Hi, I'd like us to do a line-following robot car as a soldering kit for schools. The wholesaler who stocks technology classrooms wants one in the catalogue and reviews its list every year on what teachers report back, so it has to work first time in a room full of beginners. Think 50,000 kits a year. Pupils of 11 to 14 solder the circuit and put the car together with an iron, cutters, pliers and a screwdriver. Nobody programs anything.

It should follow a black line 15 to 20 mm wide on white paper, be adjustable to the light in the room, and cover a metre in 15 seconds or less. It runs at 3 V from AA cells (IEC R6), takes about 0.6 W while driving and lasts two hours on a set. Cells change without tools. Finished cars go back in tray compartments of 120 x 95 x 60 mm, and I'd like no more than 180 g with cells in. Schools already have spare wheels that push on a 5.4 mm shaft with two flats 3.7 mm apart, so those must fit ours. Kids will hold a wheel still while it's running, lean on the car with 50 N or so, and knock it off a 0.7 m desk. None of that should break it.

We have our own moulding shop, presses, a small machine shop and an assembly hall, plus the usual suppliers for castings, turned parts, circuit boards, rubber, springs, woodwork, fasteners and electronic components.

## Design

## What a classroom asks of the car

A metre in 15 s is only 0.067 m/s, so pace is easy and steering matters more. Three load cases size the parts: a wheel held while its motor runs, 50 N pressed on the car at its worst place, and a fall from a desk. The first two can be calculated; the fall needs a test.

## Two driven wheels and a skid

A steered front axle with a 70 mm wheelbase and 30 degrees of lock turns on a radius of 70 / tan 30 = 121 mm, and needs a linkage and its own actuator. Two separately driven wheels 72.2 mm apart turn the car about the stopped wheel, on 36 mm, and need only on and off. I take the second.

The nose slides on an M5 x 30 bolt with a cap nut, 64.6 mm ahead of the axle. Even if the skid carried all 165 g (1.62 N) of the car at a friction of 0.3, the drag would be 0.49 N, or 10 mN m at a 20 mm wheel radius. The drive gives 20 mN m lasting, so a castor isn't needed.

## The board is the chassis

A separate moulded tray of 105 x 72 x 1.5 mm would add 12 g and hide the circuit the pupils have built. A 1.6 mm FR4 board can carry the car itself. With 50 N midway between axle and skid, the moment is 50 x 64.6 / 4 = 808 N mm. At the slotted section 46 mm of width is left, which gives about 41 MPa, against some 300 for FR4.

The board narrows to 56.4 mm between the wheels, which rise past it. The cells can't go between the drives: only 12.8 mm is left between the inner brackets, and a cell may be 14.5 mm thick. They lie crosswise on top, close over the axle, where their weight gives the tyres grip.

## Slow enough to see the line

Two photoresistors look down from 5 mm, 19.4 mm apart, so they straddle a 15 mm line and look at the edges of a 20 mm one. Two red lamps just ahead light the paper. A photoresistor takes about 30 ms to answer, and the car keeps swinging meanwhile.

The simplest drive presses a 2 mm motor shaft on a 40 mm wheel, 20 to 1. At 5,300 rpm that is 0.55 m/s at the tyre, 7.7 rad/s of turn, and 14 mm of swing at the sensors before they answer: nearly a whole 15 mm line. At 48 to 1 the wheel turns at 110 rpm, the tyre runs at 0.23 m/s and the swing is about 6 mm. The motors run in turn, so the car's middle moves at half the tyre speed, about 0.12 m/s unloaded.

## Forty-eight to one beside the motor

Two 130-size motors placed end to end across the car take 74 mm with their shafts. Only 68 mm is free between the wheels, and 6 mm more would use up half the tray's spare width. So each motor lies along the car, and a crown gear turns the drive through a right angle.

The stages are 8 to 24, 9 to 36, 15 to 30 and 15 to 30, all of module 0.5. The three spur stages share one centre distance of 11.25 mm, so two axles carry every gear after the motor's pinion: the output shaft and a 2 mm steel pin. The box is symmetrical top to bottom, and the same unit, turned over, serves both sides.

With a wheel held, the output gives 78 mN m. On the last gear that is 78 / 8 = 9.8 N at the tooth tip over a 2.3 mm face, and about 50 MPa at the root if one tooth takes it all. Acetal yields near 65 MPa. This is the tightest margin in the train.

Teeth are a little long, with addenda up to 1.2 modules, so they stay in mesh when all bearing play is taken up. I estimate a contact ratio of 1.2 at worst, still to be tested.

With 50 N over one wheel, the shaft is stressed most where its 4.4 mm journal meets the gear. The inner bearing's 41 N acts 7.9 mm away, which gives 323 N mm, about 40 MPa. The outer bearing takes some 90 N, or 10 MPa on the ABS.

## Hanging the drives from the board

Each gearbox lies against the board's underside between two 1 mm steel angle brackets. Their tabs rest on top of the board, and two M2.5 x 25 screws run through both brackets and the box. A nut on the inside would be hard for a pupil to hold in the narrow gap between the drives, so the inner bracket has drawn, tapped collars. These also locate the gearbox.

The tabs are bent 2 degrees past square. As the screws draw the uprights flat, the tabs clamp the board onto small lands on the gearbox. With 50 N over a wheel, 10.2 mm outside those lands, the inner tab is pulled onto the board with 50 x 10.2 / 12 = 42 N. The wheel also stands 20.6 mm behind the brackets, which I estimate raises this to 60 N. Acting 6 mm from the bend, where the tab is 10.6 mm wide and 1 mm thick, that gives 60 x 6 x 6 / 10.6 = 204 MPa. DC01 steel is only sure to hold 140 MPa, and the tab might bend. So the inner brackets are of HC420LA, which holds 420 MPa, in the same thickness; the outer ones are of DC01. The clamping itself adds stress not counted here.

## Wheels that swap

The shaft ends in the 5.4 mm section with 3.7 mm flats, 7.2 mm long, and a 2 mm tapping screw holds the wheel on. The tyre is a silicone O-ring, 32.5 x 2.65 mm, stretched about 6% into the rim's groove.

## A circuit without a program

An LM393 comparator weighs one photoresistor against the other and switches one motor or the other through a PNP transistor. Two trimmers balance the sensors to the room's light. A held motor draws 0.57 A; the SS8550 transistor is rated at 1.5 A.

The 120 ohm base resistors ask about (3 - 0.7 - 0.4) / 120 = 16 mA of the comparator. That is its typical capacity; only 6 mA is guaranteed, which may not start a motor. Before release the transistors must change to a type that needs less drive.

Pupils solder only through-hole parts and leads. A 0.75 A resettable fuse, two diodes and three small capacitors come already fitted underneath. The fuse guards against a short, not a held wheel.

The two battery leads are crimped in ring tags, so no iron comes near the holder's plastic. They pass through one hole in the rear strip to pads below. Four motor leads loop round the motor ends to pads on the underside.

## Tools for 50,000 a year

This volume pays for moulds and a progressive die. Housings, wheels and battery holder are ABS; gears and output shaft are acetal, which runs well on steel and on itself with grease. The housings have 1 degree of draft, and the tapered shafts and bores 0.6 degrees. The strap that holds each motor is soft TPU. Motors, pins, screws, tyres, contacts and electronics are bought.

## Building and service

Gear motors and battery holder arrive assembled. Each gear motor is built up in its cover: pin, output shaft, third and second gears, motor, crown gear, then case, two screws and strap.

The pupil solders the board, fits the skid, then the sensors and floor lamps from below, then sticks the holder on. The inner brackets drop through their slots, the drives go on from the sides with their leads already soldered to the motors, and the outer brackets and screws follow. Wheels go on after these because they crowd the screw heads. The chip plugs into a socket, and the motor strap unhooks by hand once the drive is off the car.

## Check against the brief

- **Size:** met, 105 x 83 x 49 mm over hub screws and cells, in 120 x 95 x 60 mm.
- **Mass:** 165 g with cells by estimate, against 180 g; a built car has to be weighed.
- **Pace:** about 9 s a metre unloaded and 11 s with skid drag and transistor loss. Met on fresh cells; to be tested on worn ones.
- **Line and room light:** the sensors sit at or outside the line's edges and can be balanced; to be tested on both line widths.
- **3 V and 0.6 W:** 3 V met with two cells. 0.2 A on the flat gives 0.6 W, but that current is an estimate and has to be measured; dimmer lamps would lower it.
- **Two hours:** met by estimate on alkaline AA cells (LR6), to be tested. It needs 0.2 x 2 = 0.4 Ah, and they hold about 2 Ah. At up to 0.3 ohm for a fresh cell, a starting motor pulls the supply down by 0.65 x 2 x 0.3 = 0.4 V. Zinc-carbon cells hold 1 Ah but can sag by 0.8 V, so part-used ones would need changing early. R6 strictly means these, so the buyer has to be asked whether LR6 will do.
- **Cells without tools:** met, they snap in.
- **Classroom tools:** met, with pliers for the skid's nuts.
- **Spare wheels:** open. The flats fit at the root. They taper by 0.15 mm to the tip, so a spare may sit slightly loose there, and the taper must go if it wobbles. The rear strip clears only wheels up to 48 mm across, so the buyer has to give the spares' size, and the strip must be narrowed if they're larger.
- **Held wheel:** the teeth see 50 of 65 MPa, without their sharp roots and fatigue. Both must be worked out, and the roots rounded if need be; long or repeated stalls, which also heat the motor, to be tested.
- **50 N:** met by calculation for board (41 of 300 MPa), shaft (40 of 65) and bearing (10 of about 40). The inner brackets' tabs see 204 MPa of the 420 they hold, plus the clamping stress, which must be worked out and the 2 degrees eased if it's too much. The collars and tight bend in HC420LA have to be tried in the press, and the car then tested under load.
- **Desk fall:** to be tested.
- **Volume:** not shown; cycle times, cavities and assembly hours for 100,000 gear motors a year must be worked out.
- **Working first time:** not shown; the transistors must change, and then beginners have to build trial kits before release.

There is no brake; gear friction stops each wheel.

design.py (build123d, millimetres) builds the pieces and their assembly, and ends with product, the parts list, where each made piece names the folder of its shop programs. Its other words: bodies: what moves as one, the first standing still; joins: how the copies of a body hold; joints: a tree, each at 0 in the pose drawn; holds_by: the pair that keeps a setting, or hand, or load; stops: copies that meet at the end of a range; couples: gears, screws, belts and cables; rolls: how it runs on the floor; cables: drawn only; order: each copy with the way it comes from, and how far; show: about six seconds of the product at work; along: threaded on before the wire is fixed; yearly: how many are made in a year; spec: the ratings, loads, sizes and flows of such a product; drives: what moves each axis. Part 1 of 2:

FILE: design.py
"""Line-following robot car: a circuit board on two gear motors and a skid. The axle stands over the origin, the nose points to +x."""
import math

from build123d import *


LOW = (Align.CENTER, Align.CENTER, Align.MIN)
HIGH = (Align.CENTER, Align.CENTER, Align.MAX)
AHEAD = (Align.MIN, Align.CENTER)
RIGHT, LEFT = -1, 1
SIDES = (RIGHT, LEFT)
DRAFT = 1
SLOPE = math.tan(math.radians(DRAFT))
FIT_DRAFT = 0.6  # in holes and on shafts
FIT_SLOPE = math.tan(math.radians(FIT_DRAFT))
SHUT_SLOPE = math.tan(math.radians(3))  # where the two halves of a mould meet along the pull
LEAD_IN = 0.3

# Wheel and tyre; z runs outward from the middle of the tyre
WHEEL_D = 40
WHEEL_OUT = 19.2  # from the middle of the gearbox
WHEEL_ANGLE = 65
TYRE_CORD = 2.65
TYRE_BORE = 32.5  # an ISO 3601 O-ring, which the groove stretches by 6%
RIM_D, RIM_BORE, RIM_W, RIM_CROWN = 36.6, 31, 4.2, 0.4
DISC_T, DISC_FACE = 1.3, -0.5
HUB_D, HUB_FACE = 7, 3.6
HUB_BACK_D, HUB_BACK, HUB_PLAY = 8, -5.8, 0.15
BOSS_D, BOSS_HOLE, BOSS_RADII = 3.8, 1.8, (5, 10.2)
RIB_T, RIB_TOP = 1, 1.9
MARK_D, MARK_RADIUS, MARK_DEEP = 6, 9.5, 0.1
AXLE_Z = WHEEL_D / 2

# Gearbox, of the TT pattern; x runs forward from the axle, z toward the wheel from the joint of the two halves
DRIVE_Y = 16.9
BOX_REAR, BOX_FRONT = -11.2, 25.6
BOX_H, BOX_HALF, BOX_R = 22.6, 9.5, 4.5
BOX_WALL = 1.2
CEILING = BOX_HALF - BOX_WALL
NECK_END, NECK_R, NECK_FLAT = 36.2, 11.2, 8.7
LUG_L, LUG_W, LUG_T, LUG_HOLE = 5, 5, 1.3, 2.6
MOUNT_X, MOUNT_PITCH = 20.6, 17.5
MOUNT_HOLE, MOUNT_BOSS = 2.7, 5.2
LAND_W, LAND_PITCH = 1.5, 7  # square lands on the drafted box, which bear on the board
CASE_SCREW_X, CASE_SCREW_Y, CASE_SCREW_SEAT = 22, 4.9, 7.6
CASE_SCREW_L, CASE_SCREW_BOSS = 14, 4.3
PEG_PLACES = ((-8.3, 8.3), (7.1, 9.4))
PEG_D, PEG_L, PEG_POST, PEG_BOSS = 1.6, 2, 2.2, 3.8
PEG_PLAY = 0.3  # the gear pin sets the halves to each other, and the pegs only keep them from turning about it
HOOK_TIP, HOOK_POST, HOOK_BACK, HOOK_WINDOW = 29.5, 31, 32.3, 28.4
HOOK_W, HOOK_UNDER, HOOK_TOP = 5, 10, 11
PIP_D, PIP_H, COLLAR_H = 4, 1.8, 0.8

# Gear train: 8 to 24, 9 to 36, 15 to 30 and 15 to 30 make 48 to 1
MODULE, PRESSURE, BACKLASH = 0.5, math.radians(20), 0.1
MOTOR_TEETH, CROWN_TEETH, MOTOR_SHIFT = 8, 24, 0.45
FAST_PINION, FAST_WHEEL, FAST_SHIFT = 9, 36, 0.45
SLOW_PINION, SLOW_WHEEL, SLOW_SHIFT = 15, 30, 0.2
# Addenda in modules. The long teeth keep every contact ratio at 1.2 or more with all the play of the bearings taken up.
ADDENDUM = {MOTOR_TEETH: 0.9, CROWN_TEETH: 1.15, FAST_PINION: 0.9, FAST_WHEEL: 1.2, SLOW_PINION: 1.1, SLOW_WHEEL: 1.2}
TIP_ROOM = 0.25
PIN_X = MODULE * (FAST_PINION + FAST_WHEEL) / 2
PIN_D, PIN_L, PIN_FOOT = 2, 18, 10.2
PIN_TIGHT, PIN_PLAY = 0.02, 0.02  # pressed home in the cover, a push fit in the case
RUN_PLAY, PIN_RUN_PLAY, END_PLAY = 0.1, 0.1, 0.1  # between two mouldings, on the steel pin, along a shaft; all greased
CROWN_BACK, CROWN_ROOT, CROWN_TIP, CROWN_PINION_TOP = -4, -2.8, -1.65, 3.05
CROWN_LIFT = 0.05  # off the seat to which its teeth push it
CROWN_IN, CROWN_OUT = 5.8, 6.8
SECOND_Z = (-1, 0.9, 5)  # back, step, top of the pinion
THIRD_Z = (3.2, 4.7, 7.7)
OUTPUT_Z = (5.1, 7.4, 8.15)  # back, face, thrust collar
PINION_X, PINION_L, PINION_HUB_D, PINION_HUB_L = 15.9, 3.5, 4.6, 3
PINION_TIGHT, PINION_EASED = 0.02, 0.04  # only the hub grips the shaft; the thin ring under the teeth is free of it
KNURL_D, KNURL_RIBS = 2.1, 8  # on the motor's shaft, under the hub
SHAFT_D, SHAFT_FLATS, SHAFT_FLAT_FROM, SHAFT_END = 5.4, 3.7, 12, 19.2
JOURNAL_D, JOURNAL_END, JOURNAL_CORE = 4.4, -4.5, 1.9

# Screws and nuts
TAPPING_D, TAPPING_PILOT, TAPPING_CLEAR = 2, 1.6, 2.3
TAPPING_HEAD, TAPPING_HEAD_H = 3.8, 1.66
HUB_SCREW_L = 10
MOUNT_SCREW_D, MOUNT_HEAD_D, MOUNT_HEAD_H = 2.5, 5, 2.1
MOUNT_SCREW_L = 25
SKID_D, SKID_L, SKID_HEAD_D, SKID_HEAD_H = 5, 30, 9, 3.3
SKID_NUT_FLATS, SKID_NUT_H, SKID_POINT = 8, 4.7, 0.6
CAP_NUT_H, CAP_NUT_HEX, CAP_NUT_DOME = 10, 4, 7.5
CAP_NUT_DEEP, CAP_NUT_CORE = 7.5, 4.2

# 130-size motor, to the FA-130 drawing; x runs from its front face toward the end cap
MOTOR_X, MOTOR_L, MOTOR_D, MOTOR_FLATS, MOTOR_PLAY = 24.5, 25, 20.1, 15.1, 0.1
CAN_L, CAP_EDGE, CAP_BOSS_D, CAP_BOSS_L = 20.2, 2.4, 10, 2.3
CAN_WALL, MOTOR_NOSE_D, MOTOR_NOSE_L, MOTOR_SHAFT_D, BUSH_D = 0.6, 6.15, 1.6, 2, 4.6
ROTOR_D, STACK_X, STACK_L, POLE_W = 12.6, 4.5, 8.5, 1.8
MAGNET_X, MAGNET_L, MAGNET_BORE, MAGNET_ARC = 2.7, 12, 13.4, 100
COMMUTATOR_D, BRUSH_X, BRUSH_W, BRUSH_T, TAG_Y = 3.6, 21.2, 1.6, 0.2, 6.2

# Motor strap
STRAP_T, STRAP_W, STRAP_RING = 0.9, 8.2, 14
STRAP_HEAD_W, STRAP_CORNER, STRAP_ARCH, STRAP_SPLAY = 11.2, 1.2, 0.9, 2.5
STRAP_TIP, STRAP_WINDOW_END, STRAP_SHOULDER = 27.9, 35.3, 37.5
STRAP_PULL = 0.4  # each leg is this much short, and pulls the motor into its seat

# Angle bracket; the origin is the inside corner
BRACKET_T, BRACKET_BEND, BEND_RELIEF = 1, 0.5, 0.6
TAB_W, TAB_REACH, TAB_R = 13.6, 6.5, 1
TAB_EAR, EAR_CORNER = 0.6, 0.4
TAB_HOLE, TAB_PITCH, TAB_HOLE_Y = 3, 7, 3.1
UPRIGHT_W, UPRIGHT_L, UPRIGHT_HOLE, SPARE_HOLE_Z = 10.6, 24.6, 3, -15
SLOT_FOOT, SLOT_TOP = -6.9, -1.6  # the slot ends one thickness short of the bend
TAB_PINCH = 2  # degrees past square: as the screws draw the upright flat, the tab clamps the board on the gearbox
COLLAR_D, COLLAR_L, COLLAR_PLAY = MOUNT_SCREW_D + BRACKET_T, 0.8, 0.2  # the inner bracket's tapped collars, which pilot the gearbox

# Chassis board
BOARD_T = 1.6
BOARD_REAR, BOARD_NOSE, STRIP_FRONT = -30.7, 74.3, -21.6
BOARD_HALF, WAIST_HALF, BOARD_CORNER = 36.2, 28.2, 1.2
NOSE_R, SHOULDER_X, SHOULDER_R = 51.5, 59, 12
NOTCH_PLAY, SLOT_PLAY, ROUTER_R = 0.1, 0.25, 0.5  # beside and behind an upright
SKID_X, SKID_HOLE = 64.6, 5.3
LEAD_HOLE_AT, LEAD_HOLE = (-26.4, -28.4), 3.2
BOARD_Z = AXLE_Z + BOX_H / 2
BOARD_TOP = BOARD_Z + BOARD_T
LOW_HOLE_Z = AXLE_Z - MOUNT_PITCH / 2 - BOARD_TOP
CAP_NUT_THREAD = CAP_NUT_H - (BOARD_TOP - SKID_L) - SKID_POINT  # the cap nut clamps nothing: it locks where its thread runs out

# Battery holder for two IEC R6 (AA) cells; the origin is the middle of its underside
HOLDER_X, HOLDER_W, HOLDER_L = -5.2, 31.4, 57.2
HOLDER_FLOOR = 1
END_WALL, END_H, END_R, END_EDGE = 1.5, 11.4, 3.5, 0.5
SIDE_WALL, SIDE_H = 1.25, 7
EAR_FROM, EAR_TO, EAR_T, EAR_WRAP = 8, 19, 1, 54
CELL_D, CELL_L, CELL_NUB, CELL_NUB_D, CELL_PITCH = 14.3, 50.3, 1.2, 5.1, 14.4
CELL_RIM, CELL_GROOVE, CELL_CAPS = 1.2, 0.5, (9.4, 7.4)  # the jacket's rolled rim, the seal behind it, the minus and plus caps
CELL_Z = HOLDER_FLOOR + CELL_D / 2
EYELET_Z, EYELET_D, EYELET_WALL = 7.3, 2.5, 0.3
EYELET_FLANGE, EYELET_STAR, EYELET_SEAT = 4, 4.8, 0.3
OUTLET_X, OUTLET_Z, OUTLET_D = 3.2, 2.6, 3
SPRING_WIRE, SPRING_EYE, SPRING_D, SPRING_TURNS = 0.5, 1.55, 7.6, 3
SPRING_FREE = 8
RAMP_W, RAMP_H, RAMP_Z = 4, 0.45, 9.4  # leads a cell's nub onto the plus eyelet, which stands well proud of it and alone bears the nub
STUD_D, STUD_NECK, STUD_BARB, STUD_L = 5.5, 0.5, 0.3, 1.3  # the link spring's first turn snaps over it
WINDOW_DEEP = 2.4  # in the floor, under the ramps and the stud
TAG_T, TAG_W, TAG_CRIMP = 0.2, 1.4, 1.3
PAD_L, PAD_W, PAD_R, PAD_T = 40, 24, 2, 0.3
HOLDER_Z = BOARD_TOP + PAD_T

# Where the middle of each electronic part stands on the board; pairs mirror about the centre line
CHIP_X, POWER_LAMP_X, SWITCH_X = 36.4, 55.9, -26.2
BASE_RESISTOR_X, POWER_RESISTOR_X = (46.6, 43.6), 51
TRANSISTOR_AT, CAPACITOR_AT, TRIMMER_AT = (46.3, 7.4), (66.9, 16.2), (-25.1, 21.8)
SIDE_LAMP_AT, FLOOR_LAMP_AT, SENSOR_AT = (59.6, 31.6), (68.9, 9.4), (61.8, 9.7)
PULL_UP_AT, DIVIDER_AT = (54.2, 9.2), (57.7, 9.2)
SIDE_LAMP_RESISTOR_AT, FLOOR_LAMP_RESISTOR_AT = (57.6, 19.8), (61.2, 19.8)
MOTOR_PADS, DIODE_AT, SUPPRESSOR_AT = ((53, 17), (53, 23)), (50.2, 19.8), (56.2, 19.8)  # on the underside, ahead of the motor's shoulder
BATTERY_PADS, FUSE_AT, BYPASS_AT = ((-28.4, -33), (-23.9, -33)), (-28.4, -12), (39.4, -6.4)  # on the underside

# Electronic parts
PITCH, SENSOR_PITCH, CAPACITOR_PITCH, TRIMMER_PITCH = 2.54, 3.4, 2, 5
LEAD_D, LEAD_TAIL, WIRE_D = 0.5, 1, 1.2
RESISTOR_D, RESISTOR_L = 2.2, 6
CAPACITOR_D, CAPACITOR_H = 5, 11.5
TRANSISTOR_D, TRANSISTOR_Z, TRANSISTOR_H = 4.7, 3.8, 4.5
LARGE_LAMP, SMALL_LAMP = (5, 8.6), (3, 5.3)  # across, high
FLOOR_LAMP_Z = 15.5
SENSOR_D, SENSOR_FLATS, SENSOR_T, SENSOR_Z = 5.1, 4.3, 2, 5
SENSOR_TAIL = 7  # its leads are left uncut above the board, so that its height can be set again
SOCKET_H, CHIP_W, CHIP_L, CHIP_T = 4.8, 6.35, 9.3, 3.3
TRIMMER_W, TRIMMER_Z, TRIMMER_T, KNOB_D, KNOB_T = 6.8, 3.4, 2.2, 6.4, 1.6
SWITCH_W, SWITCH_BASE, SWITCH_H, SWITCH_TOP, PLUNGER_W = 8, 3.6, 8, 11.2, 3.4
SWITCH_TRAVEL, SWITCH_LATCHED, SWITCH_ROWS, SWITCH_PITCH = 2.5, 1.5, 5, 2.5


def on_side(place, side):
    return place[0], side * place[1]


def both(x, y):
    return [(x, side * y) for side in SIDES]


# Reference: kind, place, angle. A kind's pins are listed from pin 1, along its own x; then the drill.
PINS = {
    "resistor": ([(-1.5 * PITCH, 0), (1.5 * PITCH, 0)], 0.8),
    "lamp 5": ([(-PITCH / 2, 0), (PITCH / 2, 0)], 0.9),
    "lamp 3": ([(-PITCH / 2, 0), (PITCH / 2, 0)], 0.9),
    "capacitor": ([(-CAPACITOR_PITCH / 2, 0), (CAPACITOR_PITCH / 2, 0)], 0.8),
    "transistor": ([(-PITCH, 0), (0, 0), (PITCH, 0)], 0.8),
    "photoresistor": ([(-SENSOR_PITCH / 2, 0), (SENSOR_PITCH / 2, 0)], 0.8),
    "trimmer": ([(-TRIMMER_PITCH / 2, TRIMMER_PITCH / 2), (0, -TRIMMER_PITCH / 2), (TRIMMER_PITCH / 2, TRIMMER_PITCH / 2)], 1.0),
    "socket": ([(-row * 1.5 * PITCH, row * (1.5 - k) * PITCH) for row in (1, -1) for k in range(4)], 0.8),
    "switch": ([(row * SWITCH_ROWS / 2, k * SWITCH_PITCH) for row in (-1, 1) for k in (-1, 0, 1)], 0.9),
}
PARTS = {
    "U1": ("socket", (CHIP_X, 0), -90),
    "SW1": ("switch", (SWITCH_X, 0), 0),
    "D3": ("lamp 5", (POWER_LAMP_X, 0), 180),
    "R9": ("resistor", (BASE_RESISTOR_X[0], 0), -90),
    "R10": ("resistor", (BASE_RESISTOR_X[1], 0), 90),
    "R15": ("resistor", (POWER_RESISTOR_X, 0), 90),
}
for n, side in enumerate(SIDES):
    PARTS |= {
        f"Q{1 + n}": ("transistor", on_side(TRANSISTOR_AT, side), 90 - 90 * side),
        f"RV{1 + n}": ("trimmer", on_side(TRIMMER_AT, side), 90 + 90 * side),
        f"C{1 + n}": ("capacitor", on_side(CAPACITOR_AT, side), 0),
        f"D{1 + n}": ("lamp 3", on_side(SIDE_LAMP_AT, side), -90 * side),
        f"D{4 + n}": ("lamp 5", on_side(FLOOR_LAMP_AT, side), 180),
        f"R{3 + n}": ("resistor", on_side(PULL_UP_AT, side), 90 * side),
        f"R{5 + n}": ("resistor", on_side(FLOOR_LAMP_RESISTOR_AT, side), 90 * side),
        f"R{7 + n}": ("resistor", on_side(DIVIDER_AT, side), 90 * side),
        f"R{11 + n}": ("resistor", on_side(SIDE_LAMP_RESISTOR_AT, side), 90 * side),
        f"R{13 + n}": ("photoresistor", on_side(SENSOR_AT, side), 90 * side),
    }


def seat(reference, z=0):
    _, place, angle = PARTS[reference]
    return Location((*place, z), (0, 0, angle))


def pins(reference, z=0):
    return [seat(reference, z) * Pos(*pin) for pin in PINS[PARTS[reference][0]][0]]


def polar(r, angle):
    return r * math.cos(angle), r * math.sin(angle)


def drafted(d, h, align=LOW):
    """A round boss that is d across at its free end and widens toward +z."""
    with BuildPart() as boss:
        Cone(d / 2, d / 2 + h * SLOPE, h, align=align)
    return boss.part


def tapered(d, h):
    """A pin or cored hole that is d across at z = 0 and narrows toward z = h."""
    with BuildPart() as pin:
        if h > 0:
            Cone(d / 2, d / 2 - h * FIT_SLOPE, h, align=LOW)
        else:
            Cone(d / 2 + h * FIT_SLOPE, d / 2, -h, align=HIGH)
    return pin.part


def shaft_flats(play, start):
    """The two-flat end of a TT gear motor's shaft, from the height start to its tip."""
    shrink = 2 * (start - SHAFT_FLAT_FROM) * FIT_SLOPE - play
    with BuildPart() as end:
        extrude(Pos(0, 0, start) * flatted(SHAFT_D - shrink, SHAFT_FLATS - shrink), SHAFT_END - start, taper=FIT_DRAFT)
    return end.part


def flatted(d, flats):
    """A circle with two flats that face +y and -y."""
    with BuildSketch() as outline:
        Circle(d / 2)
        Rectangle(d + 1, flats, mode=Mode.INTERSECT)
    return outline.sketch


# ---------------------------------------------------------------- chassis

def board_outline():
    nose_centre = BOARD_NOSE - NOSE_R
    tip = Vector(SHOULDER_X, math.sqrt(NOSE_R**2 - (SHOULDER_X - nose_centre) ** 2))
    flare = math.sqrt(SHOULDER_R**2 - (WAIST_HALF + SHOULDER_R - tip.Y) ** 2)
    notch_w, bend_room, inner = UPRIGHT_W + 2 * NOTCH_PLAY, BRACKET_BEND + NOTCH_PLAY, DRIVE_Y - BOX_HALF
    slot_from, bay_to = inner - BRACKET_T - SLOT_PLAY, inner + COLLAR_L + 2 * SLOT_PLAY
    with BuildSketch() as outline:
        with BuildLine():
            edge = FilletPolyline((BOARD_REAR, 0), (BOARD_REAR, BOARD_HALF), (STRIP_FRONT, BOARD_HALF), (STRIP_FRONT, WAIST_HALF), (0, WAIST_HALF), radius=BOARD_CORNER)
            waist = Line(edge @ 1, (tip.X - flare, WAIST_HALF))
            TangentArc(waist @ 1, tip, tangent=(1, 0))
            RadiusArc(tip, (BOARD_NOSE, 0), NOSE_R)
            mirror(about=Plane.XZ)
        make_face()
        fillet([v for v in outline.vertices() if abs(v.X - tip.X) < 0.01], BOARD_CORNER)
        with Locations(*both(MOUNT_X, DRIVE_Y + BOX_HALF - bend_room + 3)):
            RectangleRounded(notch_w, 6, ROUTER_R, mode=Mode.SUBTRACT)
        for width, to in ((notch_w, inner + bend_room), (COLLAR_D + 2 * ROUTER_R, bay_to)):  # slots for the inner brackets, with a bay under the tab that passes the collars
            with Locations(*both(MOUNT_X, (slot_from + to) / 2)):
                RectangleRounded(width, to - slot_from, ROUTER_R, mode=Mode.SUBTRACT)
    return outline.sketch


def make_board():
    with BuildPart() as board:
        extrude(board_outline(), BOARD_T, dir=(0, 0, 1))
        with BuildSketch():
            with Locations((SKID_X, 0)):
                Circle(SKID_HOLE / 2)
            with Locations(LEAD_HOLE_AT):
                Circle(LEAD_HOLE / 2)
            for reference, (kind, _, _) in PARTS.items():
                with Locations(*pins(reference)):
                    Circle(PINS[kind][1] / 2)
        extrude(amount=BOARD_T, mode=Mode.SUBTRACT)
    return board.part


def bracket_angle():
    """What both brackets share, as they sit: upright, tab, and the holes that stay empty."""
    t, r = BRACKET_T, BRACKET_BEND
    with BuildPart() as bracket:
        with BuildSketch(Plane.YZ) as section:
            Polygon((0, -UPRIGHT_L), (0, 0), (TAB_REACH, 0), (TAB_REACH, t), (-t, t), (-t, -UPRIGHT_L), align=None)
            fillet(section.vertices().sort_by_distance((0, 0))[0], r)
            fillet(section.vertices().sort_by_distance((-t, t))[0], r + t)
        extrude(amount=UPRIGHT_W / 2, both=True)
        fillet(bracket.edges().filter_by(Axis.Y).group_by(Axis.Z)[0], t / 2)
        with BuildSketch() as tab:
            with Locations((0, (TAB_REACH - TAB_EAR) / 2)):
                Rectangle(TAB_W, TAB_REACH + TAB_EAR)
            fillet(tab.vertices().group_by(Axis.Y)[-1], TAB_R)
            with Locations((0, r)):  # reliefs beside the bend
                Rectangle(UPRIGHT_W + 2 * BEND_RELIEF, TAB_REACH, align=(Align.CENTER, Align.MAX), mode=Mode.SUBTRACT)
            fillet(tab.vertices().group_by(Axis.Y)[0], EAR_CORNER)
        extrude(amount=t)
        with Locations((0, TAB_HOLE_Y, t)), GridLocations(TAB_PITCH, 0, 2, 1):
            Hole(TAB_HOLE / 2, t)
        with BuildSketch(Plane.XZ), Locations((0, SPARE_HOLE_Z)):
            Circle(UPRIGHT_HOLE / 2)
        extrude(amount=t, mode=Mode.SUBTRACT)
    return bracket.part


def make_bracket():
    """The outer one: the lower screw holds it down in a close hole, and the upper one draws it in."""
    with BuildPart() as bracket:
        add(bracket_angle())
        with BuildSketch(Plane.XZ):
            with Locations((0, LOW_HOLE_Z)):
                Circle(MOUNT_HOLE / 2)
            with Locations((0, (SLOT_TOP + SLOT_FOOT) / 2)):
                RectangleRounded(UPRIGHT_HOLE, SLOT_TOP - SLOT_FOOT, BRACKET_T / 2)
        extrude(amount=BRACKET_T, mode=Mode.SUBTRACT)
    return bracket.part


def make_tapped_bracket():
    """The inner one: two drawn collars, tapped M2.5, take the screws."""
    with BuildPart() as bracket:
        add(bracket_angle())
        with Locations(Plane.XZ), Locations((0, LOW_HOLE_Z), (0, LOW_HOLE_Z + MOUNT_PITCH)):
            Cylinder(COLLAR_D / 2, COLLAR_L, align=HIGH)
            Cylinder(MOUNT_SCREW_D / 2, 4 * BRACKET_T, mode=Mode.SUBTRACT)
    return bracket.part


# ---------------------------------------------------------------- wheel

def make_wheel():
    half, groove = RIM_W / 2, WHEEL_D / 2 - TYRE_CORD
    lip = math.sqrt((TYRE_CORD / 2) ** 2 - (groove + TYRE_CORD / 2 - RIM_D / 2) ** 2) - 0.05
    back, bore = DISC_FACE - DISC_T, RIM_BORE / 2
    with BuildPart() as wheel:
        with BuildSketch(Plane.XZ):
            with BuildLine():
                Polyline((RIM_D / 2, -lip), (RIM_D / 2, -half), (bore, -half), (bore, back), (HUB_BACK_D / 2 + 0.1, back), (HUB_BACK_D / 2, HUB_BACK), (0, HUB_BACK),
                         (0, HUB_FACE), (HUB_D / 2, HUB_FACE), (HUB_D / 2 + 0.1, DISC_FACE), (bore - 0.05, DISC_FACE), (bore, half + RIM_CROWN))
                TangentArc((bore, half + RIM_CROWN), (RIM_D / 2, half), tangent=(1, 0))
                Line((RIM_D / 2, half), (RIM_D / 2, lip))
                ThreePointArc((RIM_D / 2, lip), (groove, 0), (RIM_D / 2, -lip))
            make_face()
        revolve(axis=Axis.Z)
        with BuildSketch(Plane.XY.offset(DISC_FACE)):
            Rectangle(RIM_BORE + 1, RIB_T)
            Rectangle(RIB_T, RIM_BORE + 1)
        extrude(amount=RIB_TOP - DISC_FACE)
        for radius in BOSS_RADII:
            with Locations((0, 0, DISC_FACE)), PolarLocations(radius, 4):
                Cone(BOSS_D / 2 + (HUB_FACE - DISC_FACE) * SLOPE, BOSS_D / 2, HUB_FACE - DISC_FACE, align=LOW)
                Cone(BOSS_HOLE / 2 - (HUB_FACE - DISC_FACE) * SLOPE, BOSS_HOLE / 2, HUB_FACE - DISC_FACE, align=LOW, mode=Mode.SUBTRACT)
        with Locations((0, 0, DISC_FACE)), PolarLocations(MARK_RADIUS, 4, 45):  # ejector marks
            Cylinder(MARK_D / 2, MARK_DEEP, align=HIGH, mode=Mode.SUBTRACT)
        with Locations((0, 0, -WHEEL_OUT)):
            add(shaft_flats(HUB_PLAY, WHEEL_OUT + HUB_BACK), mode=Mode.SUBTRACT)
        chamfer(wheel.faces().sort_by(Axis.Z)[0].inner_wires()[0].edges(), 0.4)
        with Locations((0, 0, HUB_FACE)):
            add(tapered(TAPPING_CLEAR, HUB_BACK), mode=Mode.SUBTRACT)
    return wheel.part


def make_tyre():
    """As it sits, stretched into the rim's groove."""
    with BuildPart() as tyre:
        Torus((WHEEL_D - TYRE_CORD) / 2, TYRE_CORD / 2)
    return tyre.part


# ---------------------------------------------------------------- gearbox

def box_outline(inset, front):
    with BuildSketch() as outline:
        with Locations((BOX_REAR + inset, 0)):
            Rectangle(front - BOX_REAR - inset, BOX_H - 2 * inset, align=AHEAD)
        fillet(outline.vertices().group_by(Axis.X)[0], BOX_R - inset)
    return outline.sketch


def peg_places():
    return [place for x, y in PEG_PLACES for place in both(x, y)]


def gear_room(peg_boss):
    """The hollow of one half, round its bosses."""
    with BuildPart() as room:
        extrude(box_outline(BOX_WALL, MOTOR_X - BOX_WALL), CEILING, taper=DRAFT)
        for d, places in ((MOUNT_BOSS, both(MOUNT_X, MOUNT_PITCH / 2)), (CASE_SCREW_BOSS, both(CASE_SCREW_X, CASE_SCREW_Y)), (peg_boss, peg_places())):
            with Locations(*places):
                add(drafted(d, BOX_HALF), mode=Mode.SUBTRACT)
        with BuildSketch():
            with Locations(*both(MOUNT_X, (CASE_SCREW_Y + BOX_H / 2) / 2)):
                Rectangle(MOTOR_X - MOUNT_X, BOX_H / 2 - CASE_SCREW_Y, align=AHEAD)
        extrude(amount=BOX_HALF, taper=-DRAFT, mode=Mode.SUBTRACT)
    return room.part


def motor_seat():
    """The room of an FA-130 motor, with a lead-in at the neck's mouth; its front bears on the drafted wall at its two flats."""
    with BuildPart() as seat_room:
        extrude(motor_section(-MOTOR_PLAY, MOTOR_X - 1), MOTOR_L, dir=(1, 0, 0))
        loft([motor_section(-MOTOR_PLAY, NECK_END - LEAD_IN), motor_section(-MOTOR_PLAY - LEAD_IN, NECK_END)], ruled=True)
        split(bisect_by=Plane((MOTOR_X, 0, MOTOR_FLATS / 2), z_dir=(1, 0, -FIT_SLOPE)))
    return seat_room.part


def lead_in(d):
    """The chamfer at the mouth of a bore that opens toward +z at z = 0."""
    with BuildPart() as mouth:
        Cone(d / 2 - 0.1, d / 2 + LEAD_IN, LEAD_IN + 0.1, align=HIGH)
    return mouth.part


def hook_window():
    """The room under the strap hook, open through the neck."""
    with BuildPart() as window:
        with BuildSketch(Plane.XY.offset(MOTOR_FLATS / 2)), Locations((HOOK_WINDOW, 0)):
            Rectangle(HOOK_POST + 0.2 - HOOK_WINDOW, HOOK_W + 0.5, align=AHEAD)
        extrude(amount=HOOK_UNDER - MOTOR_FLATS / 2, taper=4)
    return window.part


def gearbox_half(peg_boss):
    """What case and cover share: box, neck, lug, strap hook, motor seat and mounting holes."""
    with BuildPart() as neck:
        with BuildSketch(), Locations((BOX_FRONT - 1, 0)):
            Rectangle(NECK_END - BOX_FRONT + 1, BOX_H + 2, align=AHEAD)
        extrude(amount=NECK_FLAT, taper=DRAFT)
        with Locations(Plane.YZ):
            Cylinder(NECK_R, NECK_END + 1, align=LOW, mode=Mode.INTERSECT)
    with BuildPart() as half:
        extrude(box_outline(0, BOX_FRONT), BOX_HALF, taper=DRAFT)
        fillet(half.edges().group_by(Axis.Z)[-1], 0.5)
        add(neck)
        with Locations(*both(MOUNT_X, (BOX_H - BOX_WALL / 2) / 2)), GridLocations(LAND_PITCH, 0, 2, 1):
            Box(LAND_W, BOX_WALL / 2, BOX_HALF - 0.5, align=LOW)
        with BuildSketch():
            with Locations((BOX_REAR, 0)):
                RectangleRounded(2 * LUG_L, LUG_W, 1)
            with Locations((BOX_REAR - LUG_L / 2, 0)):
                Circle(LUG_HOLE / 2, mode=Mode.SUBTRACT)
        extrude(amount=LUG_T)
        add(gear_room(peg_boss), mode=Mode.SUBTRACT)
        add(motor_seat(), mode=Mode.SUBTRACT)
        with Locations(Plane.YZ.offset(MOTOR_X)):
            Cylinder(MOTOR_NOSE_D / 2 + MOTOR_PLAY / 2, MOTOR_NOSE_L + 0.2, align=HIGH, mode=Mode.SUBTRACT)
            add(lead_in(MOTOR_NOSE_D + MOTOR_PLAY), mode=Mode.SUBTRACT)
        with BuildSketch(Plane.XZ):
            Polygon((HOOK_POST, NECK_FLAT), (HOOK_BACK, NECK_FLAT), (HOOK_BACK, HOOK_TOP - 0.5), (HOOK_BACK - 0.5, HOOK_TOP), (HOOK_TIP + 0.3, HOOK_TOP),
                    (HOOK_TIP, HOOK_TOP - 0.3), (HOOK_TIP, HOOK_UNDER), (HOOK_POST, HOOK_UNDER), align=None)
        extrude(amount=HOOK_W / 2, both=True)
        add(hook_window(), mode=Mode.SUBTRACT)
        with Locations(*both(MOUNT_X, MOUNT_PITCH / 2)):
            add(tapered(MOUNT_HOLE + 2 * BOX_HALF * FIT_SLOPE, BOX_HALF), mode=Mode.SUBTRACT)
    return half.part


def make_gearbox_case():
    shaft_seat, pin_seat = END_PLAY - SECOND_Z[0], CROWN_LIFT - CROWN_BACK
    bore = JOURNAL_D - 2 * (OUTPUT_Z[0] + shaft_seat) * FIT_SLOPE + RUN_PLAY
    with BuildPart() as case:
        add(gearbox_half(PEG_POST))
        with Locations((0, 0, shaft_seat)):
            add(drafted(JOURNAL_D + 2.4, CEILING - shaft_seat))
            add(tapered(bore, CEILING - shaft_seat), mode=Mode.SUBTRACT)
            Cone(bore / 2 + 0.3, bore / 2 - 0.1, 0.4, align=LOW, mode=Mode.SUBTRACT)
        with Locations((PIN_X, 0, pin_seat)):
            add(drafted(PIN_D + 2.2, CEILING - pin_seat))
            Cylinder((PIN_D + PIN_PLAY) / 2, CEILING - pin_seat, align=LOW, mode=Mode.SUBTRACT)
            Cone(PIN_D / 2 + LEAD_IN, PIN_D / 2, 1, align=LOW, mode=Mode.SUBTRACT)
        with Locations(*both(MOUNT_X, MOUNT_PITCH / 2)), Locations((0, 0, BOX_HALF)):  # seats of the inner bracket's collars
            Hole((COLLAR_D + COLLAR_PLAY) / 2, COLLAR_L + 0.2)
        with Locations(*both(CASE_SCREW_X, CASE_SCREW_Y)):
            add(tapered(TAPPING_PILOT + 0.05, CASE_SCREW_L - CASE_SCREW_SEAT + 1.5), mode=Mode.SUBTRACT)
        with Locations(*peg_places()):
            Cylinder(PEG_D / 2, PEG_L, align=HIGH)
        chamfer(case.edges().group_by(Axis.Z)[0], 0.3)
    return case.part


def make_gearbox_cover():
    pin_seat = THIRD_Z[2] + 1.5 * END_PLAY
    with BuildPart() as cover:
        add(gearbox_half(PEG_BOSS))
        with Locations((PIN_X, 0, BOX_HALF)):
            Cylinder(PIP_D / 2, PIP_H, align=LOW)
        fillet(cover.edges().group_by(Axis.Z)[-1], 0.4)
        with Locations((PIN_X, 0, pin_seat)):
            Cylinder(PIN_D / 2 + 1.5, CEILING - pin_seat, align=LOW)
            Cylinder((PIN_D - PIN_TIGHT) / 2, PIN_FOOT - pin_seat, align=LOW, mode=Mode.SUBTRACT)
            add(lead_in(PIN_D - PIN_TIGHT), rotation=(180, 0, 0), mode=Mode.SUBTRACT)
        with Locations((0, 0, BOX_HALF)):
            Cylinder(SHAFT_D / 2 + 1.2, COLLAR_H, align=LOW)
            Hole((SHAFT_D + RUN_PLAY) / 2, 2)
        with Locations((0, 0, CEILING)):
            add(lead_in(SHAFT_D + RUN_PLAY), rotation=(180, 0, 0), mode=Mode.SUBTRACT)
        with Locations(*both(CASE_SCREW_X, CASE_SCREW_Y)):
            with Locations((-0.4, 0, CASE_SCREW_SEAT - BOX_WALL)):
                Cylinder(TAPPING_HEAD / 2 + 0.7, CEILING + BOX_WALL - CASE_SCREW_SEAT, align=LOW)
            with Locations((0, 0, CASE_SCREW_SEAT)):
                Cylinder(TAPPING_HEAD / 2 + 0.15, BOX_HALF, align=LOW, mode=Mode.SUBTRACT)
            add(tapered(TAPPING_CLEAR + 0.1, CASE_SCREW_SEAT), mode=Mode.SUBTRACT)
        with Locations(*peg_places()):
            add(tapered(PEG_D + PEG_PLAY, CEILING), mode=Mode.SUBTRACT)
    return cover.part


def involute(angle):
    return math.tan(angle) - angle


def half_tooth(teeth, shift, r):
    """Half the angle that a tooth takes at the radius r, less its share of the backlash."""
    pitch = MODULE * teeth / 2
    base = pitch * math.cos(PRESSURE)
    thick = MODULE * (math.pi / 2 + 2 * shift * math.tan(PRESSURE)) - BACKLASH / 2
    return thick / (2 * pitch) + involute(PRESSURE) - involute(math.acos(min(base / r, 1)))


def tip_radius(teeth, shift):
    return MODULE * (teeth / 2 + shift + ADDENDUM[teeth])


def gear_outline(teeth, shift, mate, z):
    """Involute teeth at the height z, one of them on +x, deep enough for a mate with that many teeth."""
    pitch = MODULE * teeth / 2
    root, tip = pitch + MODULE * (shift - ADDENDUM[mate] - TIP_ROOM), tip_radius(teeth, shift)
    start = max(pitch * math.cos(PRESSURE), root)
    flank = [(r, half_tooth(teeth, shift, r)) for r in (start, (start + tip) / 2, tip)]
    step = 2 * math.pi / teeth
    with BuildSketch(Plane.XY.offset(z)) as outline:
        with BuildLine():
            for k in range(teeth):
                for hand in (-1, 1):
                    ThreePointArc(*(polar(r, k * step + hand * a) for r, a in flank))
                    if start > root:
                        Line(polar(root, k * step + hand * flank[0][1]), polar(start, k * step + hand * flank[0][1]))
                ThreePointArc(*(polar(tip, k * step + hand * flank[2][1]) for hand in (-1, 0, 1)))
                ThreePointArc(polar(root, k * step + flank[0][1]), polar(root, (k + 0.5) * step), polar(root, (k + 1) * step - flank[0][1]))
        make_face()
    return outline.sketch


def pinion_teeth(teeth, shift, mate, back, end):
    """Teeth from the height back to the height end, where they are chamfered to slide into mesh."""
    length, tip = abs(end - back), tip_radius(teeth, shift)
    with BuildPart() as pinion:
        extrude(gear_outline(teeth, shift, mate, back), length, dir=(0, 0, end - back))
        with Locations(Plane((0, 0, back), z_dir=(0, 0, end - back))):
            Cone(tip - LEAD_IN + length, tip - LEAD_IN, length, align=LOW, mode=Mode.INTERSECT)
    return pinion.part


def crown_tooth(r):
    """A crown tooth's section at the radius r: the rack that rolls with the motor pinion there."""
    rolling = r * MOTOR_TEETH / CROWN_TEETH
    lean = math.tan(math.acos(MODULE * MOTOR_TEETH / 2 * math.cos(PRESSURE) / rolling))
    half = math.pi * r / CROWN_TEETH - rolling * half_tooth(MOTOR_TEETH, MOTOR_SHIFT, rolling) - BACKLASH / 2
    tip, root = (half - (z + rolling) * lean for z in (CROWN_TIP, CROWN_ROOT))
    with BuildSketch(Plane.YZ.offset(r)) as section:
        Polygon((-root, CROWN_ROOT), (root, CROWN_ROOT), (tip, CROWN_TIP), (-tip, CROWN_TIP), align=None)
    return section.sketch


def make_motor_pinion():
    bore = MOTOR_SHAFT_D - PINION_TIGHT
    with BuildPart() as pinion:
        add(pinion_teeth(MOTOR_TEETH, MOTOR_SHIFT, CROWN_TEETH, PINION_L, 0))
        with Locations((0, 0, PINION_L)):
            Cylinder(PINION_HUB_D / 2, PINION_HUB_L, align=LOW)
        Hole(bore / 2)
        Cylinder((MOTOR_SHAFT_D + PINION_EASED) / 2, PINION_L, align=LOW, mode=Mode.SUBTRACT)
        with Locations((0, 0, PINION_L + PINION_HUB_L)):
            add(lead_in(bore), mode=Mode.SUBTRACT)
    return pinion.part


def make_crown_gear():
    with BuildPart() as tooth:
        loft([crown_tooth(CROWN_IN), crown_tooth(CROWN_OUT)], ruled=True)
    with BuildPart() as gear:
        with Locations((0, 0, CROWN_BACK)):
            Cylinder(CROWN_OUT + 0.15, CROWN_ROOT - CROWN_BACK, align=LOW)
        with PolarLocations(0, CROWN_TEETH):
            add(tooth)
        add(pinion_teeth(FAST_PINION, FAST_SHIFT, FAST_WHEEL, CROWN_ROOT, CROWN_PINION_TOP))
        with Locations((0, 0, CROWN_PINION_TOP)):
            Hole((PIN_D + PIN_RUN_PLAY) / 2, BOX_HALF)
            add(lead_in(PIN_D + PIN_RUN_PLAY), mode=Mode.SUBTRACT)
    return gear.part


def compound_gear(wheel, shift, mate, levels):
    under, step, top = levels
    with BuildPart() as gear:
        extrude(gear_outline(wheel, -shift, mate, under), step - under, dir=(0, 0, 1))
        add(pinion_teeth(SLOW_PINION, SLOW_SHIFT, SLOW_WHEEL, step, top))
    return gear.part


def make_second_gear():
    with BuildPart() as gear:
        add(compound_gear(FAST_WHEEL, FAST_SHIFT, FAST_PINION, SECOND_Z))
        with Locations((0, 0, OUTPUT_Z[0])):  # the bore has the journal's draft
            add(tapered(JOURNAL_D + RUN_PLAY, JOURNAL_END - OUTPUT_Z[0]), mode=Mode.SUBTRACT)
        with Locations((0, 0, SECOND_Z[2])):
            add(lead_in(JOURNAL_D + RUN_PLAY), mode=Mode.SUBTRACT)
    return gear.part


def make_third_gear():
    with BuildPart() as gear:
        add(compound_gear(SLOW_WHEEL, SLOW_SHIFT, SLOW_PINION, THIRD_Z))
        with Locations((0, 0, THIRD_Z[2])):
            Hole((PIN_D + PIN_RUN_PLAY) / 2, BOX_HALF)
            add(lead_in(PIN_D + PIN_RUN_PLAY), mode=Mode.SUBTRACT)
    return gear.part


def make_output_shaft():
    under, face, collar = OUTPUT_Z
    with BuildPart() as shaft:
        extrude(gear_outline(SLOW_WHEEL, -SLOW_SHIFT, SLOW_PINION, under), face - under, dir=(0, 0, 1))
        with Locations((0, 0, under)):
            add(tapered(JOURNAL_D, JOURNAL_END - under))
        with Locations((0, 0, face)):
            Cylinder(SHAFT_D / 2 + 0.9, collar - face, align=LOW)
            Cylinder(SHAFT_D / 2, SHAFT_FLAT_FROM - face, align=LOW)
        add(shaft_flats(0, SHAFT_FLAT_FROM))
        chamfer(shaft.edges().group_by(Axis.Z)[0] + shaft.edges().group_by(Axis.Z)[-1], 0.3)
        with Locations((0, 0, SHAFT_END)):  # pilot of the hub screw
            add(tapered(TAPPING_PILOT + 0.05, collar + 2 - SHAFT_END), mode=Mode.SUBTRACT)
        with Locations((0, 0, JOURNAL_END)):  # cored through the gear
            add(tapered(JOURNAL_CORE, collar - JOURNAL_END), mode=Mode.SUBTRACT)
    return shaft.part


def strap_section(grow):
    """The room inside the strap, grown by its thickness for the outside."""
    head = [(x, NECK_FLAT + grow + (NECK_END - x) * math.tan(math.radians(STRAP_SPLAY))) for x in (STRAP_TIP - 1, STRAP_SHOULDER)]
    corners = [*head, (MOTOR_X + MOTOR_L + grow, MOTOR_FLATS / 2 + grow)]
    with BuildSketch(Plane.XZ) as section:
        Polygon(*[(x, -z) for x, z in corners], *corners[::-1], align=None)
        fillet(section.vertices().group_by(Axis.X)[-1], CAP_EDGE + grow)
    return section.sketch


def strap_window():
    bar = HOOK_POST + STRAP_PULL
    with BuildSketch() as window, Locations((bar, 0)):
        Rectangle(STRAP_WINDOW_END - bar, HOOK_W + 0.6, align=AHEAD)
    return window.sketch


def make_motor_strap():
    with BuildPart() as blank:
        with BuildSketch() as flat:
            with BuildLine():
                corner, waist, end = (STRAP_TIP + STRAP_ARCH, STRAP_HEAD_W / 2), STRAP_SHOULDER + STRAP_CORNER, STRAP_WINDOW_END + MOTOR_L
                TangentArc((STRAP_TIP, 0), corner, tangent=(0, 1))
                Polyline(corner, (STRAP_SHOULDER - STRAP_CORNER / 2, STRAP_HEAD_W / 2), (waist, STRAP_W / 2), (end, STRAP_W / 2), (end, 0))
                mirror(about=Plane.XZ)
            make_face()
            fillet([v for v in flat.vertices() if v.X < end - 1 and abs(v.Y) > 1], STRAP_CORNER)
            add(strap_window(), mode=Mode.SUBTRACT)
        extrude(amount=HOOK_TOP, both=True)
        with Locations(Plane.YZ.offset(MOTOR_X + CAN_L)):
            Cylinder(STRAP_RING / 2, 10, align=LOW)
            Cylinder(CAP_BOSS_D / 2 + 0.1, 20, align=LOW, mode=Mode.SUBTRACT)
    with BuildPart() as strap:
        extrude(strap_section(STRAP_T), STRAP_RING, both=True)
        extrude(strap_section(0), STRAP_RING, both=True, mode=Mode.SUBTRACT)
        add(blank, mode=Mode.INTERSECT)
    return strap.part


# ---------------------------------------------------------------- motor, bought as one unit

def motor_section(inset, x):
    return Plane.YZ.offset(x) * flatted(MOTOR_D - 2 * inset, MOTOR_FLATS - 2 * inset)


def can_tabs():
    with BuildPart() as tabs:
        with Locations(*both(CAN_L + 0.5, MOTOR_D / 2 - 0.55)):
            Box(3, 0.6, 3)
    return tabs.part


def make_motor_can():
    with BuildPart() as can:
        extrude(motor_section(0, 0), CAN_L, dir=(1, 0, 0))
        fillet(can.faces().sort_by(Axis.X)[0].edges(), 0.7)
        extrude(motor_section(CAN_WALL, CAN_WALL), CAN_L, dir=(1, 0, 0), mode=Mode.SUBTRACT)
        with Locations(Plane.YZ):
            Cylinder(MOTOR_NOSE_D / 2, MOTOR_NOSE_L, align=HIGH)
            Hole(BUSH_D / 2, 2 * MOTOR_NOSE_L)
        add(can_tabs())
        with Locations((13, 0, 0)), GridLocations(0, 7.4, 1, 2), Locations((0, 0, MOTOR_FLATS / 2), (0, 0, -MOTOR_FLATS / 2)):  # lanced magnet stops
            Box(3.6, 1.2, 0.6, mode=Mode.SUBTRACT)
    return can.part


def make_motor_bush():
    with BuildPart() as bush, Locations(Plane.YZ.offset(-MOTOR_NOSE_L)):
        Cylinder(BUSH_D / 2, MOTOR_NOSE_L + 1, align=LOW)
        Hole(MOTOR_SHAFT_D / 2 + 0.02, 5)
    return bush.part


def make_motor_magnet():
    reach, angle = 2 * MOTOR_D, math.radians(MAGNET_ARC / 2)
    with BuildPart() as magnet:
        with BuildSketch(Plane.YZ.offset(MAGNET_X)):
            add(flatted(MOTOR_D - 2 * CAN_WALL, MOTOR_FLATS - 2 * CAN_WALL))
            Circle(MAGNET_BORE / 2, mode=Mode.SUBTRACT)
            Polygon((0, 0), polar(reach, -angle), polar(reach, angle), align=None, mode=Mode.INTERSECT)
        extrude(amount=MAGNET_L, dir=(1, 0, 0))
    return magnet.part


def make_motor_brush():
    y, flat = COMMUTATOR_D / 2, MOTOR_FLATS / 2 - 0.1
    with BuildPart() as brush:
        with BuildSketch(Plane.YZ.offset(-BRUSH_W / 2)):
            Polygon((y, 2), (y, -flat), (TAG_Y + 1, -flat), (TAG_Y + 1, BRUSH_T - flat), (y + BRUSH_T, BRUSH_T - flat), (y + BRUSH_T, 2), align=None)
        extrude(amount=BRUSH_W, dir=(1, 0, 0))
    return brush.part


def brush_places():
    return [Pos(BRUSH_X, 0, 0) * Rot(0, 0, turn) for turn in (0, 180)]


def make_motor_cap():
    with BuildPart() as cap:
        extrude(motor_section(0, CAN_L), MOTOR_L - CAN_L, dir=(1, 0, 0))
        fillet(cap.faces().sort_by(Axis.X)[-1].edges(), CAP_EDGE)
        extrude(motor_section(CAN_WALL, CAN_L), 1.5, dir=(-1, 0, 0))
        extrude(motor_section(1.6, CAN_L - 1.5), MOTOR_L - CAN_L, dir=(1, 0, 0), mode=Mode.SUBTRACT)
        with Locations(Plane.YZ.offset(MOTOR_L)):
            Cylinder(CAP_BOSS_D / 2, CAP_BOSS_L, align=LOW)
        fillet(cap.faces().sort_by(Axis.X)[-1].edges(), 0.6)
        with Locations(Plane.YZ.offset(MOTOR_L)):
            Hole(MOTOR_SHAFT_D / 2 + 0.03, 5)
        for place in brush_places():
            with Locations(place):
                add(make_motor_brush(), mode=Mode.SUBTRACT)
                with Locations((0, COMMUTATOR_D / 2, BRUSH_T - MOTOR_FLATS / 2 + 0.1)):
                    Box(BRUSH_W, MOTOR_D / 2, 1, align=(Align.CENTER, Align.MIN, Align.MAX), mode=Mode.SUBTRACT)
        with Locations(*both(CAN_L + 0.5, MOTOR_D / 2 - 0.35)):
            Box(3, 1, 3, mode=Mode.SUBTRACT)
    return cap.part

def make_motor_rotor():
    """Shaft and three-pole lamination stack, along z from the motor's front face."""
    with BuildPart() as rotor:
        with BuildSketch(Plane.XY.offset(STACK_X)):
            Circle(ROTOR_D / 2)
            Circle(ROTOR_D / 2 - 0.9, mode=Mode.SUBTRACT)
            with PolarLocations(ROTOR_D / 2, 3, 60):
                Rectangle(3, 1.6, mode=Mode.SUBTRACT)
            with PolarLocations(0, 3):
                Rectangle(ROTOR_D / 2 - 0.5, POLE_W, align=AHEAD)
            Circle(1.9)
        extrude(amount=STACK_L)
        with Locations((0, 0, PINION_X - MOTOR_X)):
            Cylinder(MOTOR_SHAFT_D / 2, MOTOR_X - PINION_X + MOTOR_L + CAP_BOSS_L + 1, align=LOW)
        with BuildSketch(Plane.XY.offset(PINION_X + PINION_L + 0.5 - MOTOR_X)), PolarLocations(KNURL_D / 2 - 0.2, KNURL_RIBS):  # straight knurl
            RegularPolygon(0.2, 4)
        extrude(amount=PINION_HUB_L - 1)
        with Locations((0, 0, 1.15)):  # thrust sleeve
            Cylinder(1.5, STACK_X - 1.15, align=LOW)
    return rotor.part


def make_motor_winding():
    """Three coils, their tails and the three-segment commutator."""
    start, end = STACK_X + STACK_L + 3, MOTOR_L - 1.65
    with BuildPart() as coil:
        with BuildSketch(Plane.YZ.offset(2)), Locations((0, STACK_X + STACK_L / 2)):
            RectangleRounded(5, STACK_L + 3.6, 1.9)
            Rectangle(POLE_W, STACK_L, mode=Mode.SUBTRACT)
        extrude(amount=2.7, dir=(1, 0, 0))
        with Locations((3.3, 0, start)):
            Cylinder(0.25, 2, align=HIGH)
    with BuildPart() as winding:
        with PolarLocations(0, 3):
            add(coil)
        with Locations((0, 0, start)):
            Cylinder(COMMUTATOR_D / 2, end - start, align=LOW)
            Cylinder(4, 1, align=LOW)
            with Locations((0, 0, 1)), PolarLocations(COMMUTATOR_D / 2, 3):
                Box(0.6, 0.25, end - start, align=LOW, mode=Mode.SUBTRACT)
            Hole(MOTOR_SHAFT_D / 2, 10)
    return winding.part


def make_magnet_spring():
    """A U of wire that wedges the two magnets apart."""
    r = 0.35
    y = MAGNET_BORE / 2 * math.cos(math.radians(MAGNET_ARC / 2))
    z = MOTOR_FLATS / 2 - CAN_WALL - r
    leg = y + (z - math.sqrt((MAGNET_BORE / 2) ** 2 - y * y)) / math.tan(math.radians(MAGNET_ARC / 2)) - r / math.sin(math.radians(MAGNET_ARC / 2))
    with BuildPart() as spring:
        with BuildLine():
            FilletPolyline((MAGNET_X + MAGNET_L, -leg, z), (MAGNET_X - 1.2, -leg, z), (MAGNET_X - 1.2, leg, z), (MAGNET_X + MAGNET_L, leg, z), radius=1.2)
        with BuildSketch(Plane((MAGNET_X + MAGNET_L, -leg, z), z_dir=(1, 0, 0))):
            Circle(r)
        sweep()
    return spring.part


# ---------------------------------------------------------------- battery holder

def ear_reliefs():
    """The room under the four ears, open through the floor."""
    centre, r, wrap = Vector(CELL_PITCH / 2, CELL_Z), CELL_D / 2 + 0.15, math.radians(EAR_WRAP)
    tip = centre + polar(r, wrap)
    with BuildPart() as relief:
        with BuildSketch(Plane.XZ):
            with BuildLine():
                Polyline(tip, (tip.X - tip.Y * SHUT_SLOPE, 0), (centre.X + r + 0.12, 0), centre + (r, 0))
                ThreePointArc(centre + (r, 0), centre + polar(r, wrap / 2), tip)
            make_face()
        extrude(amount=HOLDER_L / 2, both=True)
        with BuildSketch(Plane.YZ):
            with Locations(*[(side * (EAR_FROM + EAR_TO) / 2, 0) for side in SIDES]):
                Trapezoid(EAR_TO - EAR_FROM + 2.6, CELL_D, 87, align=(Align.CENTER, Align.MIN))
        extrude(amount=HOLDER_W, mode=Mode.INTERSECT)
        mirror(about=Plane.YZ)
    return relief.part


def contact_places():
    return [(x * CELL_PITCH / 2, EYELET_Z) for x in (-1, 1)]


def wall_face(z):
    """How far an end wall's inner face lies from the middle at the height z."""
    return HOLDER_L / 2 - END_WALL - (END_H - z) * SLOPE / 2


def floor_window(x, side, width, top, stand=0):
    """The room under something that stands out from an end wall, open through the floor; its back lies on a pad of the height stand."""
    with BuildPart() as window:
        for z in (0, top):
            back, flare = wall_face(top) - stand + (top - z) * FIT_SLOPE, (top - z) * SHUT_SLOPE
            with BuildSketch(Plane.XY.offset(z)), Locations((x * CELL_PITCH / 2, side * (back - (WINDOW_DEEP + flare) / 2))):
                Rectangle(width + 2 * flare, WINDOW_DEEP + flare)
        loft()
    return window.part


def floor_windows():
    """Under the front and the rear cell's ramp, and under the stud."""
    return [floor_window(1, RIGHT, RAMP_W + 0.4, RAMP_Z, SPRING_WIRE - TAG_T), floor_window(-1, LEFT, RAMP_W + 0.4, RAMP_Z), floor_window(1, LEFT, STUD_D + 2 * STUD_BARB + 0.6, EYELET_Z)]


def holder_body():
    """The tray without the holes in its end walls."""
    half_w, half_l, wrap = HOLDER_W / 2, HOLDER_L / 2, math.radians(EAR_WRAP)
    centre, r = Vector(CELL_PITCH / 2, CELL_Z), CELL_D / 2 + 0.15 + EAR_T
    with BuildPart() as side_wall:
        with BuildSketch(Plane.XZ):
            with BuildLine():
                Polyline(centre + polar(r, wrap), centre + polar(r - EAR_T, wrap), (half_w - SIDE_WALL - 1, CELL_Z + 2.4), (half_w - SIDE_WALL + 0.08, CELL_Z),
                         (half_w - SIDE_WALL, 0), (half_w, 0), centre + (r, 0))
                ThreePointArc(centre + (r, 0), centre + polar(r, wrap / 2), centre + polar(r, wrap))
            make_face()
        extrude(amount=half_l - END_WALL / 2, both=True)
        with BuildSketch(Plane.YZ) as profile:
            Rectangle(HOLDER_L, 2 * SIDE_H)
            with Locations(*[(side * (EAR_FROM + EAR_TO) / 2, SIDE_H) for side in SIDES]):
                Trapezoid(EAR_TO - EAR_FROM + 0.8, CELL_Z + r * math.sin(wrap) - SIDE_H - 0.1, 86, align=(Align.CENTER, Align.MIN))
            fillet(profile.vertices().group_by(Axis.Y)[-1], 2)
            fillet([v for v in profile.vertices() if abs(v.Y - SIDE_H) < 0.01 and abs(v.X) < half_l - 1], 0.9)
        extrude(amount=HOLDER_W, mode=Mode.INTERSECT)
    with BuildPart() as end_wall:
        with BuildSketch(Plane.XZ) as face:
            Polygon((-half_w, 0), (half_w, 0), (half_w - END_H * (half_w - centre.X - r) / CELL_Z, END_H), (-half_w + END_H * (half_w - centre.X - r) / CELL_Z, END_H), align=None)
            fillet(face.vertices().group_by(Axis.Y)[-1], END_R)
        extrude(amount=half_l, both=True)
        with BuildSketch(Plane.YZ):
            Polygon((wall_face(0), 0), (half_l, 0), (half_l - END_H * SLOPE * 0.6, END_H), (wall_face(END_H) + 0.02, END_H), align=None)
        extrude(amount=HOLDER_W, both=True, mode=Mode.INTERSECT)
        fillet([edge for edge in end_wall.faces().sort_by(Axis.Y)[-1].edges() if edge.center().Z > 1], END_EDGE)
    with BuildPart() as ramp:
        with BuildSketch(Plane.YZ.offset(-CELL_PITCH / 2)):
            crest, root = wall_face(EYELET_Z) - RAMP_H, half_l - END_WALL / 2
            Polygon((crest, RAMP_Z), (root, RAMP_Z), (root, END_H), (wall_face(END_H) + 0.02, END_H), (crest, RAMP_Z + 0.2), align=None)
        extrude(amount=RAMP_W / 2, both=True)
    with BuildPart() as stud:
        with BuildSketch(Plane.XZ):
            neck, head = STUD_D / 2, STUD_D / 2 + STUD_BARB
            Polygon((0, -END_WALL / 3), (neck, -END_WALL / 3), (neck, STUD_NECK), (head, STUD_NECK + 0.1), (head, STUD_NECK + 0.3), (neck - 0.1, STUD_L), (0, STUD_L + 0.05), align=None)
        revolve(axis=Axis.Z)
    with BuildPart() as body:
        Box(HOLDER_W - SIDE_WALL, HOLDER_L - END_WALL, HOLDER_FLOOR, align=LOW)
        with PolarLocations(0, 2):
            add([side_wall.part, end_wall.part])
        with Locations((0, 0, HOLDER_FLOOR)):  # rib between the cells
            Box(1, 2 * EAR_TO, 2.5, align=LOW)
        add(floor_window(1, RIGHT, RAMP_W + 0.4, RAMP_Z, -END_WALL / 3))  # pad under the plus lead's tag
        add([ear_reliefs(), *floor_windows()], mode=Mode.SUBTRACT)
        with PolarLocations(0, 2):
            add(ramp.part)
        with Locations(Plane((CELL_PITCH / 2, wall_face(EYELET_Z), EYELET_Z), z_dir=(0, -1, 0))):
            add(stud.part)
    return body.part


def end_wall_holes(side):
    with BuildPart() as holes:
        with BuildSketch(Plane.XZ.offset(-side * HOLDER_L / 2)):
            with Locations(*contact_places()):
                Circle(EYELET_D / 2 + 0.05)
            with Locations((-OUTLET_X, OUTLET_Z), (OUTLET_X, OUTLET_Z)):
                Circle(OUTLET_D / 2)
        extrude(amount=side * (END_WALL + STUD_L + 0.3))
        for place in contact_places():  # the minus eyelet clamps a tag as well as its spring, so its seat is deeper
            with BuildSketch(Plane.XZ.offset(-side * HOLDER_L / 2)), Locations(place):
                Circle(EYELET_STAR / 2 + 0.2)
            extrude(amount=side * (EYELET_SEAT + (TAG_T if side == RIGHT and place[0] < 0 else 0)))
    return holes.part


def make_battery_holder():
    with BuildPart() as holder:
        add(holder_body())
        add([end_wall_holes(side) for side in SIDES], mode=Mode.SUBTRACT)
    return holder.part


def make_holder_pad():
    with BuildPart() as pad:
        with BuildSketch():
            RectangleRounded(PAD_W, PAD_L, PAD_R)
        extrude(amount=PAD_T)
    return pad.part


def make_eyelet():
    """As set; z runs into the holder from the end wall's inner face."""
    outside = EYELET_SEAT - HOLDER_L / 2 + wall_face(EYELET_Z)
    with BuildPart() as eyelet:
        with Locations((0, 0, SPRING_WIRE)):
            Cylinder(EYELET_FLANGE / 2, EYELET_WALL, align=LOW)
            fillet(eyelet.edges().sort_by(Axis.Z)[-1], EYELET_WALL - 0.05)
            Cylinder(EYELET_D / 2, SPRING_WIRE - outside, align=HIGH)
        with BuildSketch(Plane.XY.offset(outside)):
            Circle(EYELET_D / 2 + 0.15)
            with PolarLocations(0, 8):
                Rectangle(EYELET_STAR / 2, 1, align=AHEAD)
        extrude(amount=-2 * EYELET_WALL)
        Hole(EYELET_D / 2 - EYELET_WALL, 5)
    return eyelet.part


TAG_WAY = Vector(CELL_PITCH / 2 - OUTLET_X, EYELET_Z - OUTLET_Z)  # from an eyelet to the outlet of its lead


def make_lead_tag():
    """A ring that the eyelet clamps, and a barrel, crimped on the lead, that lies in the outlet."""
    with BuildPart() as tag:
        with BuildSketch():
            Circle(EYELET_FLANGE / 2)
            Rectangle(TAG_WAY.length, TAG_W, align=AHEAD)
            Circle(EYELET_D / 2 + 0.05, mode=Mode.SUBTRACT)
        extrude(amount=TAG_T)
        with Locations((TAG_WAY.length, 0, TAG_T)):
            Cylinder(WIRE_D / 2 + TAG_T, TAG_CRIMP, align=HIGH)
        with Locations((TAG_WAY.length, 0, 0)):
            Hole(WIRE_D / 2, TAG_CRIMP)
    return tag.part


SPRING_FITTED = 2 * wall_face(EYELET_Z) - SPRING_WIRE - EYELET_WALL - CELL_L


def coil_points(start_r, start_z, height, count):
    """Where a battery spring's wire crosses its middle plane: it widens as it leaves the wall, and the last half turn lies flat on the cell."""
    rise = height - SPRING_WIRE / 2 - start_z
    return [((-1) ** k * (start_r + (SPRING_D / 2 - start_r) * math.sin(math.pi / 2 * k / count)), 0, start_z + rise * min(k / (count - 1), 1)) for k in range(count + 1)]


def half_turns(points):
    return [Edge.make_tangent_arc(a, (0, math.copysign(1, a[0]), 0), b) for a, b in zip(points, points[1:])]


def wound(edges):
    path = Wire(edges)
    with BuildPart() as wire:
        with BuildSketch(Plane(path @ 0, z_dir=path % 0)):
            Circle(SPRING_WIRE / 2)
        sweep(path=path)
    return wire.part


def make_contact_spring():
    eye = [(x, 0, SPRING_WIRE / 2) for x in (SPRING_EYE, -SPRING_EYE)]
    return wound(half_turns(eye + coil_points(EYELET_FLANGE / 2 + SPRING_WIRE, SPRING_WIRE / 2, SPRING_FITTED - TAG_T, 2 * SPRING_TURNS)))
